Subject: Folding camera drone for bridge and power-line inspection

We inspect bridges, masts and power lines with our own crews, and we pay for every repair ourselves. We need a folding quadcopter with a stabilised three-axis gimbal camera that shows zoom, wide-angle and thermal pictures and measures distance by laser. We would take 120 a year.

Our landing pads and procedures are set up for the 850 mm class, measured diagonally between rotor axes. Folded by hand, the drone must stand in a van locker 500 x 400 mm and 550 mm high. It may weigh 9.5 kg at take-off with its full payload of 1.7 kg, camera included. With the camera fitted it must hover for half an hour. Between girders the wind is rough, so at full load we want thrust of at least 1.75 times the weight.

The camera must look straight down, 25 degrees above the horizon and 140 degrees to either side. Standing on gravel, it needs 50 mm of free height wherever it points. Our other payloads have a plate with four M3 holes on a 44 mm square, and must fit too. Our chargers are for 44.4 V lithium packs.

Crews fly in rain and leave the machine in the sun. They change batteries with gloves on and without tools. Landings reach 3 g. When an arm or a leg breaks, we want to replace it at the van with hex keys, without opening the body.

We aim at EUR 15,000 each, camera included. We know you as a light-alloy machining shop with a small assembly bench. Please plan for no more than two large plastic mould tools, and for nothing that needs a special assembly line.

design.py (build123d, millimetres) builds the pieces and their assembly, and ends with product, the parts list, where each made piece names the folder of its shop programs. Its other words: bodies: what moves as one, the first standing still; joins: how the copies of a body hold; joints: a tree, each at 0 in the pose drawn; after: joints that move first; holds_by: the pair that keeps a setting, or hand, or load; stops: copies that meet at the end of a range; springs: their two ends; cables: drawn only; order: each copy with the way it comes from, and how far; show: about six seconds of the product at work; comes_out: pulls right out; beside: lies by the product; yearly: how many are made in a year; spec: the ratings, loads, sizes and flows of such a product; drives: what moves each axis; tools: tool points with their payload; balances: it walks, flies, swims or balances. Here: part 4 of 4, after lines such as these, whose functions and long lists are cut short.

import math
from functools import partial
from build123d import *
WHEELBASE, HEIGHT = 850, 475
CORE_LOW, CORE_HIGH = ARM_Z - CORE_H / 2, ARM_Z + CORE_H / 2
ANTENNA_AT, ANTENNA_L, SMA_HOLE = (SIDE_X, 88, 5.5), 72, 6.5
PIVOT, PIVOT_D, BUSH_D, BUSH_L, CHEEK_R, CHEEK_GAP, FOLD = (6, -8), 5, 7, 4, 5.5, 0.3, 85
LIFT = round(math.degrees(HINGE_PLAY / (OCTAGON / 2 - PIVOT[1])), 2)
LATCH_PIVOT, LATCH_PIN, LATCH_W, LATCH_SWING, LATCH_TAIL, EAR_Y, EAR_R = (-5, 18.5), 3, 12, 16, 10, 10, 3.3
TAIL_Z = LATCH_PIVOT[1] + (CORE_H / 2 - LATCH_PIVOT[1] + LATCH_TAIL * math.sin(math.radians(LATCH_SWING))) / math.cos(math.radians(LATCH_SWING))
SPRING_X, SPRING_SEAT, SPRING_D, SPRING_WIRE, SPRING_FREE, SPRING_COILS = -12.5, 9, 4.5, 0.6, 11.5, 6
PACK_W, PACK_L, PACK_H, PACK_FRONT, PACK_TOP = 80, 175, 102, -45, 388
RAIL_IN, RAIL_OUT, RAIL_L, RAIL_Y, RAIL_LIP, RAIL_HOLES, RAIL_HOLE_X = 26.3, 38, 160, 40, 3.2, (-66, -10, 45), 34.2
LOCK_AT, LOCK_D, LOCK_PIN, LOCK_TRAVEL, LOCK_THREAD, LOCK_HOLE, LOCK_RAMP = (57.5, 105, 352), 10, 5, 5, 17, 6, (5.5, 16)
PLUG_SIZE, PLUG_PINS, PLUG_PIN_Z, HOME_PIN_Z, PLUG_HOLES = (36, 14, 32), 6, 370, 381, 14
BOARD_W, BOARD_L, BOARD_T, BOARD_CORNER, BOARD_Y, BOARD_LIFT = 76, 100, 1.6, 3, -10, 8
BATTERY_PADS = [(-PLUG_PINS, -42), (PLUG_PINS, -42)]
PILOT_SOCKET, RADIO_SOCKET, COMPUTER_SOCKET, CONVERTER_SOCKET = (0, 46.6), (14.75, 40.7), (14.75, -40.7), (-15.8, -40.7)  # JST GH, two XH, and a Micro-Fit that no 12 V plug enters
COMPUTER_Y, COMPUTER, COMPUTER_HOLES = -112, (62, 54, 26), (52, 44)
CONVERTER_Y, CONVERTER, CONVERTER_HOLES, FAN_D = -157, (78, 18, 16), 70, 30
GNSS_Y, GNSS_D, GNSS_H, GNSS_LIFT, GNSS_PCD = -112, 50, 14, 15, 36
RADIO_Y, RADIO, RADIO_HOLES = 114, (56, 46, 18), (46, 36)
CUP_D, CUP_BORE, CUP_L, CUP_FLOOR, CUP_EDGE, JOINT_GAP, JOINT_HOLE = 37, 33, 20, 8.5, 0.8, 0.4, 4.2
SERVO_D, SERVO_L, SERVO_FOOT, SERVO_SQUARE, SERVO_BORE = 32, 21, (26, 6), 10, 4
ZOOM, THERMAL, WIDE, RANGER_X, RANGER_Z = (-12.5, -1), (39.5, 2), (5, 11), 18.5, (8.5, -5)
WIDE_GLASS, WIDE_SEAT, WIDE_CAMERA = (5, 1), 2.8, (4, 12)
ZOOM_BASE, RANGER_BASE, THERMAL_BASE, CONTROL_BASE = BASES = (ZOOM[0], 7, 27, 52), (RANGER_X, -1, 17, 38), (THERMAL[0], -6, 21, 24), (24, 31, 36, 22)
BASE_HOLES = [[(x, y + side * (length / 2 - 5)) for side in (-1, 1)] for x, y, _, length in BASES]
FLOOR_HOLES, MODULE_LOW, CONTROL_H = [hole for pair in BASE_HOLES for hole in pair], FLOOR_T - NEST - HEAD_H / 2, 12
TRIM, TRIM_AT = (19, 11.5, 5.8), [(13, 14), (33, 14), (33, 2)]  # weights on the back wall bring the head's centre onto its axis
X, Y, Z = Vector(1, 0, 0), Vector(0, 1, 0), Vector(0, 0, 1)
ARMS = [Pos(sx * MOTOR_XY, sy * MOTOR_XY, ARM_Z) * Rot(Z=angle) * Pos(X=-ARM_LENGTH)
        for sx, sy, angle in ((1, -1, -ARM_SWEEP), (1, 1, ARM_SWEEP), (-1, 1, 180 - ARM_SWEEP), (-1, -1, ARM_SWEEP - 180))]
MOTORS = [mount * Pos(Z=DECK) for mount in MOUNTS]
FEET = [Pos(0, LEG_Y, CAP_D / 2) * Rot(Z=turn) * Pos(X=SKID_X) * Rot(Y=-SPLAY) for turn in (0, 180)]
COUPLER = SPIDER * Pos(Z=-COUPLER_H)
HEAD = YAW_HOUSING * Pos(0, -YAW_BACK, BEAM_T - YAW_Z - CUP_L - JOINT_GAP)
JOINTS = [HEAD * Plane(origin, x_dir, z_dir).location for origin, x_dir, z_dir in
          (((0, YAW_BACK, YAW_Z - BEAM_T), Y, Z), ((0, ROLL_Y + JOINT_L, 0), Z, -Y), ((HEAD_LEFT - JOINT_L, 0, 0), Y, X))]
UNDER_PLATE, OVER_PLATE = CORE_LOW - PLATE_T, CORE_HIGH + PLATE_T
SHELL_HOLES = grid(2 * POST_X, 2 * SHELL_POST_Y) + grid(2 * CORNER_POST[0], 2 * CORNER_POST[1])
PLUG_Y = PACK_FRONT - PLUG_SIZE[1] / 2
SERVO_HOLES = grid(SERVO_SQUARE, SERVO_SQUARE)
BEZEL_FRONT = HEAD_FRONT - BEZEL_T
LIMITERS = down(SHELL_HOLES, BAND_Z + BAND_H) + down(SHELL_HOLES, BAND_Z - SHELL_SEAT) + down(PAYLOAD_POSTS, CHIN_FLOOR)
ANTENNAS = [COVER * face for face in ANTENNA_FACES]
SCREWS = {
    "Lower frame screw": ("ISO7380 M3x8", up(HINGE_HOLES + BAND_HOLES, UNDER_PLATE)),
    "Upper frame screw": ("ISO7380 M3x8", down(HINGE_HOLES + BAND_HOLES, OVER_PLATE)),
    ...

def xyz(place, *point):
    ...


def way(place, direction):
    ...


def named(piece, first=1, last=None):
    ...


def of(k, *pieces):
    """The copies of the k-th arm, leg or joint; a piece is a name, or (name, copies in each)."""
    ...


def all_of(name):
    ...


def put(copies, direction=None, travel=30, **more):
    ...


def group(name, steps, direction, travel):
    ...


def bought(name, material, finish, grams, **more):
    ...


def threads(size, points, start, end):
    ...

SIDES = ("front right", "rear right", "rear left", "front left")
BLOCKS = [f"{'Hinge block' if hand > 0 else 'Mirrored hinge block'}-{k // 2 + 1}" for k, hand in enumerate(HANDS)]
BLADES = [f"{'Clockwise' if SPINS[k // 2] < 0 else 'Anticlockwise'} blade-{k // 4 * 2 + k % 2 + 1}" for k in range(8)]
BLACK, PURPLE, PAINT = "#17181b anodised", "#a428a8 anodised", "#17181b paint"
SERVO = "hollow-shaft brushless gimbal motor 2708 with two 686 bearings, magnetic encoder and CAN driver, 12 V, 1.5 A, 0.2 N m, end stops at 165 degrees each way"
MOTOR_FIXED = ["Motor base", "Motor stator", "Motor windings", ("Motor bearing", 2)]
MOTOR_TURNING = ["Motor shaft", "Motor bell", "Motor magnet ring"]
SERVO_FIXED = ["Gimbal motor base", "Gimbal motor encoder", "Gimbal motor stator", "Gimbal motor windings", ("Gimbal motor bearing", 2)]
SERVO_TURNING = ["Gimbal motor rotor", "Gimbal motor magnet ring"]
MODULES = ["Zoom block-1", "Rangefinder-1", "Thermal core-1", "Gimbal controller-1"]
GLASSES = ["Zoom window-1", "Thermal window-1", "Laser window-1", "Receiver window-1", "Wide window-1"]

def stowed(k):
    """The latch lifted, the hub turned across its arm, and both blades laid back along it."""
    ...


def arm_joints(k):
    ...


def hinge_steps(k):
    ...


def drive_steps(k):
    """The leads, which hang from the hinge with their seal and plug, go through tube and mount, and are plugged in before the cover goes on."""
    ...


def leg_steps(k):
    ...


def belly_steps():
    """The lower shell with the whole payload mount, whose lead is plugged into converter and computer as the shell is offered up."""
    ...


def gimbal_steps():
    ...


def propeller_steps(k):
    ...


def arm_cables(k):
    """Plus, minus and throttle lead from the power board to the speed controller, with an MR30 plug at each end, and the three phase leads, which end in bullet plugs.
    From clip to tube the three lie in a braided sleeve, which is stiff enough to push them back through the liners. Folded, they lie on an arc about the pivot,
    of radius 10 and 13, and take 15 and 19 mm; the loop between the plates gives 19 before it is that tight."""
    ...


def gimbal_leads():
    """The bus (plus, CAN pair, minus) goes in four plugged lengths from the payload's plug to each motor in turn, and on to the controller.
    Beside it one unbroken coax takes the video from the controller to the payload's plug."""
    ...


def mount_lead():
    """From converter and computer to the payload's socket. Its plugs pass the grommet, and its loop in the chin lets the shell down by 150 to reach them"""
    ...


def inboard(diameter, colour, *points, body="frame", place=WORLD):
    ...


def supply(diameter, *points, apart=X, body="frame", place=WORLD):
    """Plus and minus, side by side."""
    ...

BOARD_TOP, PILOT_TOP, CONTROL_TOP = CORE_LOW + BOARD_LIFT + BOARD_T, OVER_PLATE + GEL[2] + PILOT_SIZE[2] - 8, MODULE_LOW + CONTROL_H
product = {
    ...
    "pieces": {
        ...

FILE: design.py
        "Gimbal motor windings": bought(SERVO, "copper", "copper", 11),
        "Gimbal motor bearing": bought(SERVO, "steel", "steel", 1.9),
        "Gimbal motor rotor": bought(SERVO, "aluminium", BLACK, 6.5, threads=threads(2, SERVO_HOLES, SERVO_L, SERVO_L - 3.8)),
        "Gimbal motor magnet ring": bought(SERVO, "steel with neodymium magnets", "steel", 15),
        "Zoom block": bought("zoom camera block, 15 to 50 mm, 12 V, 3 W", "glass and plastics", "#101218 plastic", 75, threads=threads(2, BASE_HOLES[0], MODULE_LOW, MODULE_LOW + 4)),
        "Rangefinder": bought("905 nm laser rangefinder, 5 V, 1 W", "glass and aluminium", BLACK, 29, threads=threads(2, BASE_HOLES[1], MODULE_LOW, MODULE_LOW + 4)),
        "Thermal core": bought("thermal camera core 640 x 512, 5 V, 1 W", "germanium and aluminium", BLACK, 28, threads=threads(2, BASE_HOLES[2], MODULE_LOW, MODULE_LOW + 4)),
        "Gimbal controller": bought("gimbal controller with inertial sensor, CAN and video bridge, 12 V, 2 W", "FR4", "green plastic", 14, threads=threads(2, BASE_HOLES[3], MODULE_LOW, MODULE_LOW + 4)),
        "Wide camera": bought("wide-angle camera module 3.9 x 12, 5 V, 0.5 W", "glass and stainless steel", "#101218 plastic", 0.6),
        "Trim weight": bought("self-adhesive balance weight 10 g", "zinc steel", "zinc steel", 10),
        "Floor seal": bought("O-ring 100 x 1, NBR 70", "rubber NBR", "black rubber", 0.3),
        "Wide window": bought("coated glass window 5 x 1", "glass", "#141a28 plastic", 0.05),
        "Zoom window": bought("coated glass window 23 x 1.5", "glass", "#141a28 plastic", 1.6),
        "Thermal window": bought("germanium window 17 x 1.5", "germanium", "copper", 1.8),
        "Laser window": bought("coated glass window 10.5 x 1.5, transmitter", "glass", "#3fae7a plastic", 0.3),
        "Receiver window": bought("905 nm filter window 10.5 x 1.5", "glass", "#8d8496 plastic", 0.3),
        # Screws through the shells have a nylon patch, since thread locker cracks ASA, and so have the hip bolts, which must come out without turning their posts; the others are set with locker. The motor screws, the head's screws and the bezel
        # are bedded in sealant. Neither stands under joins
        **{name: {"bought": code, "finish": "blackened steel", "material": "stainless steel A2"} for name, (code, _) in SCREWS.items()},
    },
    "bodies": {
        "frame": ["Lower plate-1"],
        "battery": ["Battery-1"],
        "battery lock": ["Battery lock pin-1"],
        **{f"latch {side}": of(k, "Arm latch") for k, side in enumerate(SIDES)},
        **{f"arm {side}": of(k, "Arm socket", ("Hinge bush", 2), "Socket liner", "Socket screw", "Arm tube", "Motor mount", ("Mount screw", 2), "Mount gasket", "Mount cover", ("Tray screw", 4),
                             "Lead seal", "Phase seal", "Speed controller", ("Controller screw", 2), "Heat pad", ("Motor screw", 4), *MOTOR_FIXED) + all_of("Key screw")[k:8:4]
           for k, side in enumerate(SIDES)},
        **{f"rotor {side}": of(k, *MOTOR_TURNING, "Propeller hub", "Hub plate", ("Blade washer", 4), *[(name, 2) for name in ("Hub screw", "Wave washer", "Hub washer", "Blade screw")])
           for k, side in enumerate(SIDES)},
        **{f"blade {b + 1}": [blade] for b, blade in enumerate(BLADES)},
        "yaw": [*of(0, *SERVO_TURNING), *of(1, *SERVO_FIXED), *named("Motor cup", 1, 2), "Yaw arm-1", "Yaw strip-1", "Arm screw-1", "Lead sleeve-1",
                *all_of("Yaw rotor screw"), *all_of("Roll base screw")],
        "roll": [*of(1, *SERVO_TURNING), *of(2, *SERVO_FIXED), "Motor cap-1", "Motor cup-3", "Roll arm-1", "Roll strip-1", "Lead sleeve-2",
                 *all_of("Roll rotor screw"), *all_of("Pitch base screw")],
        "head": [*of(2, *SERVO_TURNING), "Motor cap-2", "Camera housing-1", "Camera bezel-1", "Camera floor-1", "Floor seal-1", "Service plug-1", "Lead sleeve-3", *MODULES, *GLASSES,
                 "Wide camera-1", *named("Trim weight", 1, len(TRIM_AT)),
                 *[copy for name in ("Pitch rotor screw", "Bezel screw", "Floor screw", "Module screw") for copy in all_of(name)]],
    },
    "joins": [
        *[join for k in range(4) for join in (
            *[[dowel, BLOCKS[k], "press"] for dowel in of(k, ("Block dowel", 2))], [*of(k, "Latch clip", "Latch pin"), "snap"],
            *[[bush, *of(k, "Arm socket"), "press"] for bush in of(k, ("Hinge bush", 2))],
            [*of(k, "Arm tube", "Arm socket"), "clamp"], [*of(k, "Arm tube", "Motor mount"), "clamp"], [*of(k, "Heat pad", "Mount cover"), "glue"],
            [*of(k, "Hinge nut"), BLOCKS[k], "glue"], [*of(k, "Block liner"), BLOCKS[k], "glue"], [*of(k, "Socket liner", "Arm socket"), "glue"],
            [*of(k, "Lead seal", "Motor mount"), "press"], [*of(k, "Phase seal", "Motor mount"), "press"],
            [*of(k, "Gel pad"), "Upper plate-1", "glue"], [*of(k, "Gel pad"), "Flight controller-1", "glue"],
            [*of(k, "Damper"), "Damper ring-1", "snap"], [*of(k, "Damper"), "Damper spider-1", "snap"], [*of(k, "Catch pin", "Damper"), "press"])],
        *[join for k in range(2) for join in (
            [*of(k, "Leg strut", "Leg socket"), "clamp"], [*of(k, "Skid", "Skid tee"), "clamp"],
            [*of(k, "Leg strut", "Skid tee"), "glue"],  # the tee's bolts squeeze it as well
            *[[cap, *of(k, "Skid"), "press"] for cap in of(k, ("Skid cap", 2))])],
        *[[sleeve, "Top cover-1" if k < len(SHELL_HOLES) else "Lower shell-1", "press"] for k, sleeve in enumerate(named("Screw sleeve", 1, len(LIMITERS)))],
        ["Yaw strip-1", "Yaw arm-1", "glue"], ["Roll strip-1", "Roll arm-1", "glue"], *[[*of(k, "Lead sleeve", "Gimbal motor rotor"), "press"] for k in range(3)],
        ["Index pin-1", "Yaw housing-1", "press"], ["Payload plug-1", "Yaw housing-1", "glue"],
        *[[piece, "Camera bezel-1", "glue"] for piece in (*GLASSES, "Wide camera-1")], *[[weight, "Camera housing-1", "glue"] for weight in named("Trim weight", 1, len(TRIM_AT))],
        ["Grommet-1", "Lower shell-1", "snap"], ["Service plug-1", "Camera housing-1", "snap"],
    ],
    "joints": [
        *[joint for k in range(4) for joint in arm_joints(k)],
        {"name": "gimbal yaw", "type": "hinge", "on": "frame", "moves": "yaw", "at": xyz(JOINTS[0], 0, 0, CUP_L), "axis": [0, 0, 1], "range": [-160, 160]},
        {"name": "gimbal roll", "type": "hinge", "on": "yaw", "moves": "roll", "at": xyz(JOINTS[1], 0, 0, CUP_L), "axis": [0, 1, 0], "range": [-45, 45]},
        {"name": "gimbal pitch", "type": "hinge", "on": "roll", "moves": "head", "at": xyz(JOINTS[2], 0, 0, CUP_L), "axis": [1, 0, 0], "range": [-30, 90]},
        {"name": "battery lock", "type": "slide", "on": "frame", "moves": "battery lock", "at": list(LOCK_AT), "axis": [1, 0, 0], "range": [0, LOCK_TRAVEL],
         "holds_by": ["Battery lock pin-1", "Battery lock body-1"]},
        {"name": "battery", "type": "slide", "on": "frame", "moves": "battery", "at": [0, RAIL_Y, PACK_TOP], "axis": [0, 1, 0], "range": [0, 150], "comes_out": True,
         "after": {"battery lock": LOCK_TRAVEL}, "holds_by": ["Battery lock pin-1", "Battery-1"]},
    ],
    "stops": [
        *[{"joint": f"fold {side}", "at": at, "between": [*of(k, "Arm socket"), BLOCKS[k]]} for k, side in enumerate(SIDES) for at in (-LIFT, FOLD)],
        *[{"joint": f"latch {side}", "at": at, "between": [*of(k, "Arm latch"), BLOCKS[k]]} for k, side in enumerate(SIDES) for at in (0, LATCH_SWING)],
        {"joint": "battery", "at": 0, "between": ["Battery-1", "Battery plug-1"]},
    ],
    "springs": [{"copy": f"Latch spring-{k + 1}", "from": ["frame", xyz(ARMS[k], SPRING_X, 0, SPRING_SEAT)], "to": [f"latch {side}", xyz(ARMS[k], SPRING_X, 0, TAIL_Z)]}
                for k, side in enumerate(SIDES)],
    "drives": [
        *[{"joint": f"rotor {side}", "by": of(k, "Motor stator", "Motor magnet ring"), "rated": 0.55, "peak": 1.0, "speed": 35000, "brake": False} for k, side in enumerate(SIDES)],
        *[{"joint": f"gimbal {axis}", "by": of(k, "Gimbal motor stator", "Gimbal motor magnet ring"), "rated": 0.08, "peak": 0.2, "speed": 120, "brake": False}
          for k, axis in enumerate(("yaw", "roll", "pitch"))],
    ],
    "tools": [{"on": "Gimbal coupler-1", "at": xyz(COUPLER, 0, 0, 0), "payload_kg": 1.7}],  # the camera is part of it
    "balances": True,  # it flies; on the ground it stands on its skids without power
    "beside": ["Lens cap-1"],
    # Rails. 44.4 V (50.4 full, 36 empty), 70 A peak and 86 A when empty: battery, plug, two 10 AWG leads, shunts on the power board; from an MR30 socket (15 A, 30 for seconds)
    #   5 A in hover and 21 at most on two 16 AWG leads to each speed controller, and three phase leads to its motor. Its throttle lead comes from the flight controller
    #   by way of the power board. The drives have no fuses of their own, since a blown one would fell the craft too.
    # 12 V, 3 A, from a fused converter on the power board: radio and video computer, 1.5 A with their fans. An Ethernet lead takes the video from computer to radio.
    # 12 V, 6 A, from the gimbal converter, which has its own keyed socket and 3 A fuse on the power board: through the payload's connector and by the bus's 24 AWG cores to the
    #   three gimbal motors' drivers and encoders (1.5 A peak each), and to the gimbal controller, which feeds zoom block, wide camera, rangefinder and thermal core (0.6 A in all).
    #   The bus's CAN pair joins the controller to all three drivers and to the computer.
    # 5 V, 1 A, from a second fused converter on the power board: flight controller, and through it the satellite receiver.
    # Stop: the pilot's command comes by radio and cuts all throttles; with the signal lost the craft flies home. Drawing the battery isolates it. No brakes.
    #   The flight controller arms the drives only while the battery plug's last-mate contact says that the pack is home, and so locked.
    # The signal cores that run beside the avionics' and sensors' supply leads, the arm leads' sleeve and the plugs on the leads aren't drawn
    "cables": [
        *[inboard(4.5, colour, ((x, PLUG_Y, UNDER_PLATE), Z), ((x, y + BOARD_Y, CORE_LOW + BOARD_LIFT), Z)) for (x, y), colour in zip(BATTERY_PADS, ("red", "black"))],
        *[lead for k in range(4) for lead in arm_cables(k)],
        *supply(1.5, ((0, BOARD_Y + PILOT_SOCKET[1], BOARD_TOP + 2), Y), ((0, 59, CORE_HIGH - 3), Z), ((0, 58, PILOT_TOP + 6), Z), ((0, 46, PILOT_TOP + 19), -Y), ((0, 34, PILOT_TOP), -Z)),
        *supply(1.5, ((RADIO_SOCKET[0], BOARD_Y + RADIO_SOCKET[1], BOARD_TOP + 2), Y), ((14, 66, CORE_HIGH - 3), (0, 0.4, 1)), ((14, RADIO_Y - RADIO[1] / 2 + 3, OVER_PLATE + 7), Y)),
        inboard(2, "blue", ((-13, 34, PILOT_TOP), Z), ((-13, 48, PILOT_TOP + 14), Y), ((-14, RADIO_Y - RADIO[1] / 2 + 3, OVER_PLATE + 7), Y)),
        *supply(1.5, ((0, -34, PILOT_TOP), Z), ((0, -50, PILOT_TOP + 14), -Y), ((0, GNSS_Y + GNSS_D / 2, OVER_PLATE + GNSS_LIFT + 4), -Y)),
        *supply(1.5, ((COMPUTER_SOCKET[0], BOARD_Y + COMPUTER_SOCKET[1], BOARD_TOP + 2), -Y), ((15, -71, CORE_LOW + 1), -Z), ((14, -73, UNDER_PLATE - 2), (0, -0.5, -1)), ((14, COMPUTER_Y + COMPUTER[1] / 2 - 3, UNDER_PLATE - 8), -Y)),
        inboard(2, "blue", ((-13, -34, PILOT_TOP), Z), ((-13, -52, PILOT_TOP + 13), -Y), ((-6, -72, OVER_PLATE + 4), -Z), ((0, -72, CORE_LOW), -Z),
                ((0, COMPUTER_Y + COMPUTER[1] / 2 - 3, UNDER_PLATE - 8), -Y)),
        *supply(1.5, ((CONVERTER_SOCKET[0], BOARD_Y + CONVERTER_SOCKET[1], BOARD_TOP + 2), -Y), ((CONVERTER_SOCKET[0], -59, BOARD_TOP + 2), -Y), ((-7, -73, CORE_LOW + 3.5), -Y),
                ((-7, CONVERTER_Y + 6, CORE_LOW + 3.5), -Y), ((-7, CONVERTER_Y, UNDER_PLATE), -Z)),
        inboard(3, "blue", ((-14, COMPUTER_Y + COMPUTER[1] / 2 - 3, UNDER_PLATE - 7), Y), ((-14, -85, UNDER_PLATE - 7), Y), ((-14, -75, CORE_LOW + 0.5), Z), ((-14, -75, OVER_PLATE), Z),
                ((-30, -50, OVER_PLATE + 11), Y), ((-30, 48, OVER_PLATE + 4), Y), ((0, RADIO_Y - RADIO[1] / 2 - 3, OVER_PLATE + 7), Y), ((0, RADIO_Y - RADIO[1] / 2 + 3, OVER_PLATE + 7), Y)),
        inboard(1.5, "white", ((0, PLUG_Y - PLUG_SIZE[1] / 2 + 3, HOME_PIN_Z), -Y), ((0, PLUG_Y - PLUG_SIZE[1] / 2 - 1, HOME_PIN_Z), -Y), ((7, -70, UNDER_PLATE - 1), Z), ((7, -70, OVER_PLATE + 4), Z),
                ((13, -48, PILOT_TOP + 13), Y), ((13, -34, PILOT_TOP), -Z)),
        # The antennas' leads lie in loops, which let the cover up by 150
        *[inboard(1.8, "grey", *[((side * x, y, OVER_PLATE + z), (side * a, b, 0)) for x, y, z, a, b in (
            (RADIO[0] / 2 - 3, RADIO_Y, 7, 1, 0), (RADIO[0] / 2 + 1, RADIO_Y, 7, 1, 0), (35, RADIO_Y - 7, 7, 0, -1), (35, 25, 10, 0, -1), (41.5, 18.5, 10, 1, 0), (48, 25, 10, 0, 1),
            (48, ANTENNA_AT[1] - 10, 10, 0, 1), (58, ANTENNA_AT[1], 10, 1, 0))], (xyz(antenna, 0, 0, -8), X * side)) for side, antenna in zip((1, -1), ANTENNAS)],
        *mount_lead(), *gimbal_leads(),
        *supply(1, ((8, 30, CONTROL_TOP), Z), ((ZOOM[0] + ZOOM_BASE[2] / 2, 30, CONTROL_TOP + 7), -X), apart=Y, body="head", place=HEAD),
        *[core for x, (_, y, _, length), z in ((22, RANGER_BASE, 3.5), (38, THERMAL_BASE, 9))
          for core in supply(1, ((x, 21.5, CONTROL_TOP), Z), ((x, y + length / 2, CONTROL_TOP + z), -Y), body="head", place=HEAD)],
        *supply(1, ((WIDE[0], BEZEL_FRONT + WIDE_SEAT + WIDE_CAMERA[1], WIDE[1]), Y), ((WIDE[0], 22, WIDE[1]), Y), ((WIDE[0], 26, WIDE[1] - 4), -Z), ((WIDE[0], 22, WIDE[1] - 8), -Y),
                ((WIDE[0], -8, WIDE[1] - 8), -Y), ((WIDE[0], -16, WIDE[1] - 16), -Z), ((WIDE[0], -8, WIDE[1] - 24), Y), ((8.5, 20, WIDE[1] - 24), Y), body="head", place=HEAD),
    ],
    "order": [
        put("Lower plate-1"), put([*named("Leg socket", 1, 2), *named("Battery rail", 1, 2), "Battery plug-1", "Video computer-1", "Gimbal converter-1"], -Z, 20),
        put(all_of("Hanger screw") + all_of("Computer screw") + all_of("Converter screw") + named("Hip post", 1, 8), Z, 15), put(all_of("Hip bolt"), -Z, 15),
        put(named("Board standoff", 1, 8), Z, 10), put(all_of("Standoff screw"), -Z, 15),
        put("Power board-1", Z, 10), put(all_of("Board screw"), Z, 10), put(named("Band side", 1, 2), Z), put(named("Band end", 1, 2), Z),
        *[step for k in range(4) for step in hinge_steps(k)], put(all_of("Lower frame screw"), -Z, 15), put(named("Lead clip", 1, 4), Z, 10), put(all_of("Clip screw"), Z, 10),
        *[step for k in range(4) for step in drive_steps(k)],
        *group("avionics", [put("Upper plate-1"), put([*named("Gel pad", 1, 4), *named("Receiver spacer", 1, 3), "Radio-1"], Z, 10), put(["Flight controller-1", "Satellite receiver-1"], Z, 10),
                            put(all_of("Radio screw") + all_of("Receiver screw"), -Z)], Z, 30), put(all_of("Upper frame screw") + all_of("Hip screw"), Z, 15),
        *group("belly", belly_steps(), -Z, 80), put(all_of("Shell screw"), -Z, 20),
        *group("lid", [put("Top cover-1"), put(named("Screw sleeve", 1, 8), Z, 20),
                       *[put(of(k, piece), way(ANTENNAS[k], Z * side), 12) for piece, side in (("Antenna", 1), ("Antenna nut", -1)) for k in range(2)]], Z, 50), put(all_of("Cover screw"), Z, 20),
        *[step for k in range(2) for step in leg_steps(k)],
        *group("gimbal", gimbal_steps(), -Z, 20), *[put(copy, way(place, Z), 10) for copy, place in zip(all_of("Coupler screw"), SCREWS["Coupler screw"][1])],
        *[step for k in range(4) for step in propeller_steps(k)],
        put("Battery-1", Y, 240, aside={"Battery lock pin-1": [LOCK_TRAVEL, 0, 0]}), put("Lens cap-1", Z, 10),
    ],
    "show": [
        {"move": {f"rotor {side}": 720 for side in SIDES}, "seconds": 1},
        {"move": {**{f"rotor {side}": 2160 for side in SIDES}, "gimbal yaw": 85, "gimbal pitch": 35}, "seconds": 1.2, "steady": True},
        {"move": {**{f"rotor {side}": 3960 for side in SIDES}, "gimbal yaw": -85, "gimbal roll": 25}, "seconds": 1.5, "steady": True},
        {"move": {**{f"rotor {side}": 5400 for side in SIDES}, "gimbal yaw": 0, "gimbal roll": -25, "gimbal pitch": 90}, "seconds": 1.2, "steady": True},
        {"move": {**{f"rotor {side}": 6120 + stowed(k)[f"rotor {side}"] for k, side in enumerate(SIDES)}, "gimbal roll": 0, "gimbal pitch": 0}, "seconds": 1},
        {"move": {joint: value for k in range(4) for joint, value in stowed(k).items() if not joint.startswith("rotor")}, "seconds": 0.7},
        {"move": {f"fold {side}": FOLD for side in SIDES}, "seconds": 1.2},
    ],
    # Each rotor lifts 42 N at 5600 rpm with 0.92 N m, twice its share of 8.6 kg.
    "spec": {"grams": 7600, "size": [None, None, HEIGHT], "volts": 44.4, "watts": 950, "run_hours": 0.5,
             "loads": [{"on": "Motor mount-1", "newtons": 42, "way": [0, 0, 1], "at": xyz(MOTORS[0], 0, 0, 0)},  # the four arms are alike
                       {"on": "Gimbal coupler-1", "newtons": 50, "way": [0, 0, -1], "at": xyz(COUPLER, 0, 0, 0)},  # the payload in a 3 g landing
                       {"on": "Skid-1", "newtons": 127, "way": [0, 0, 1], "at": xyz(FEET[0], 0, 0, 0)}]},  # and one leg's share of that landing
}
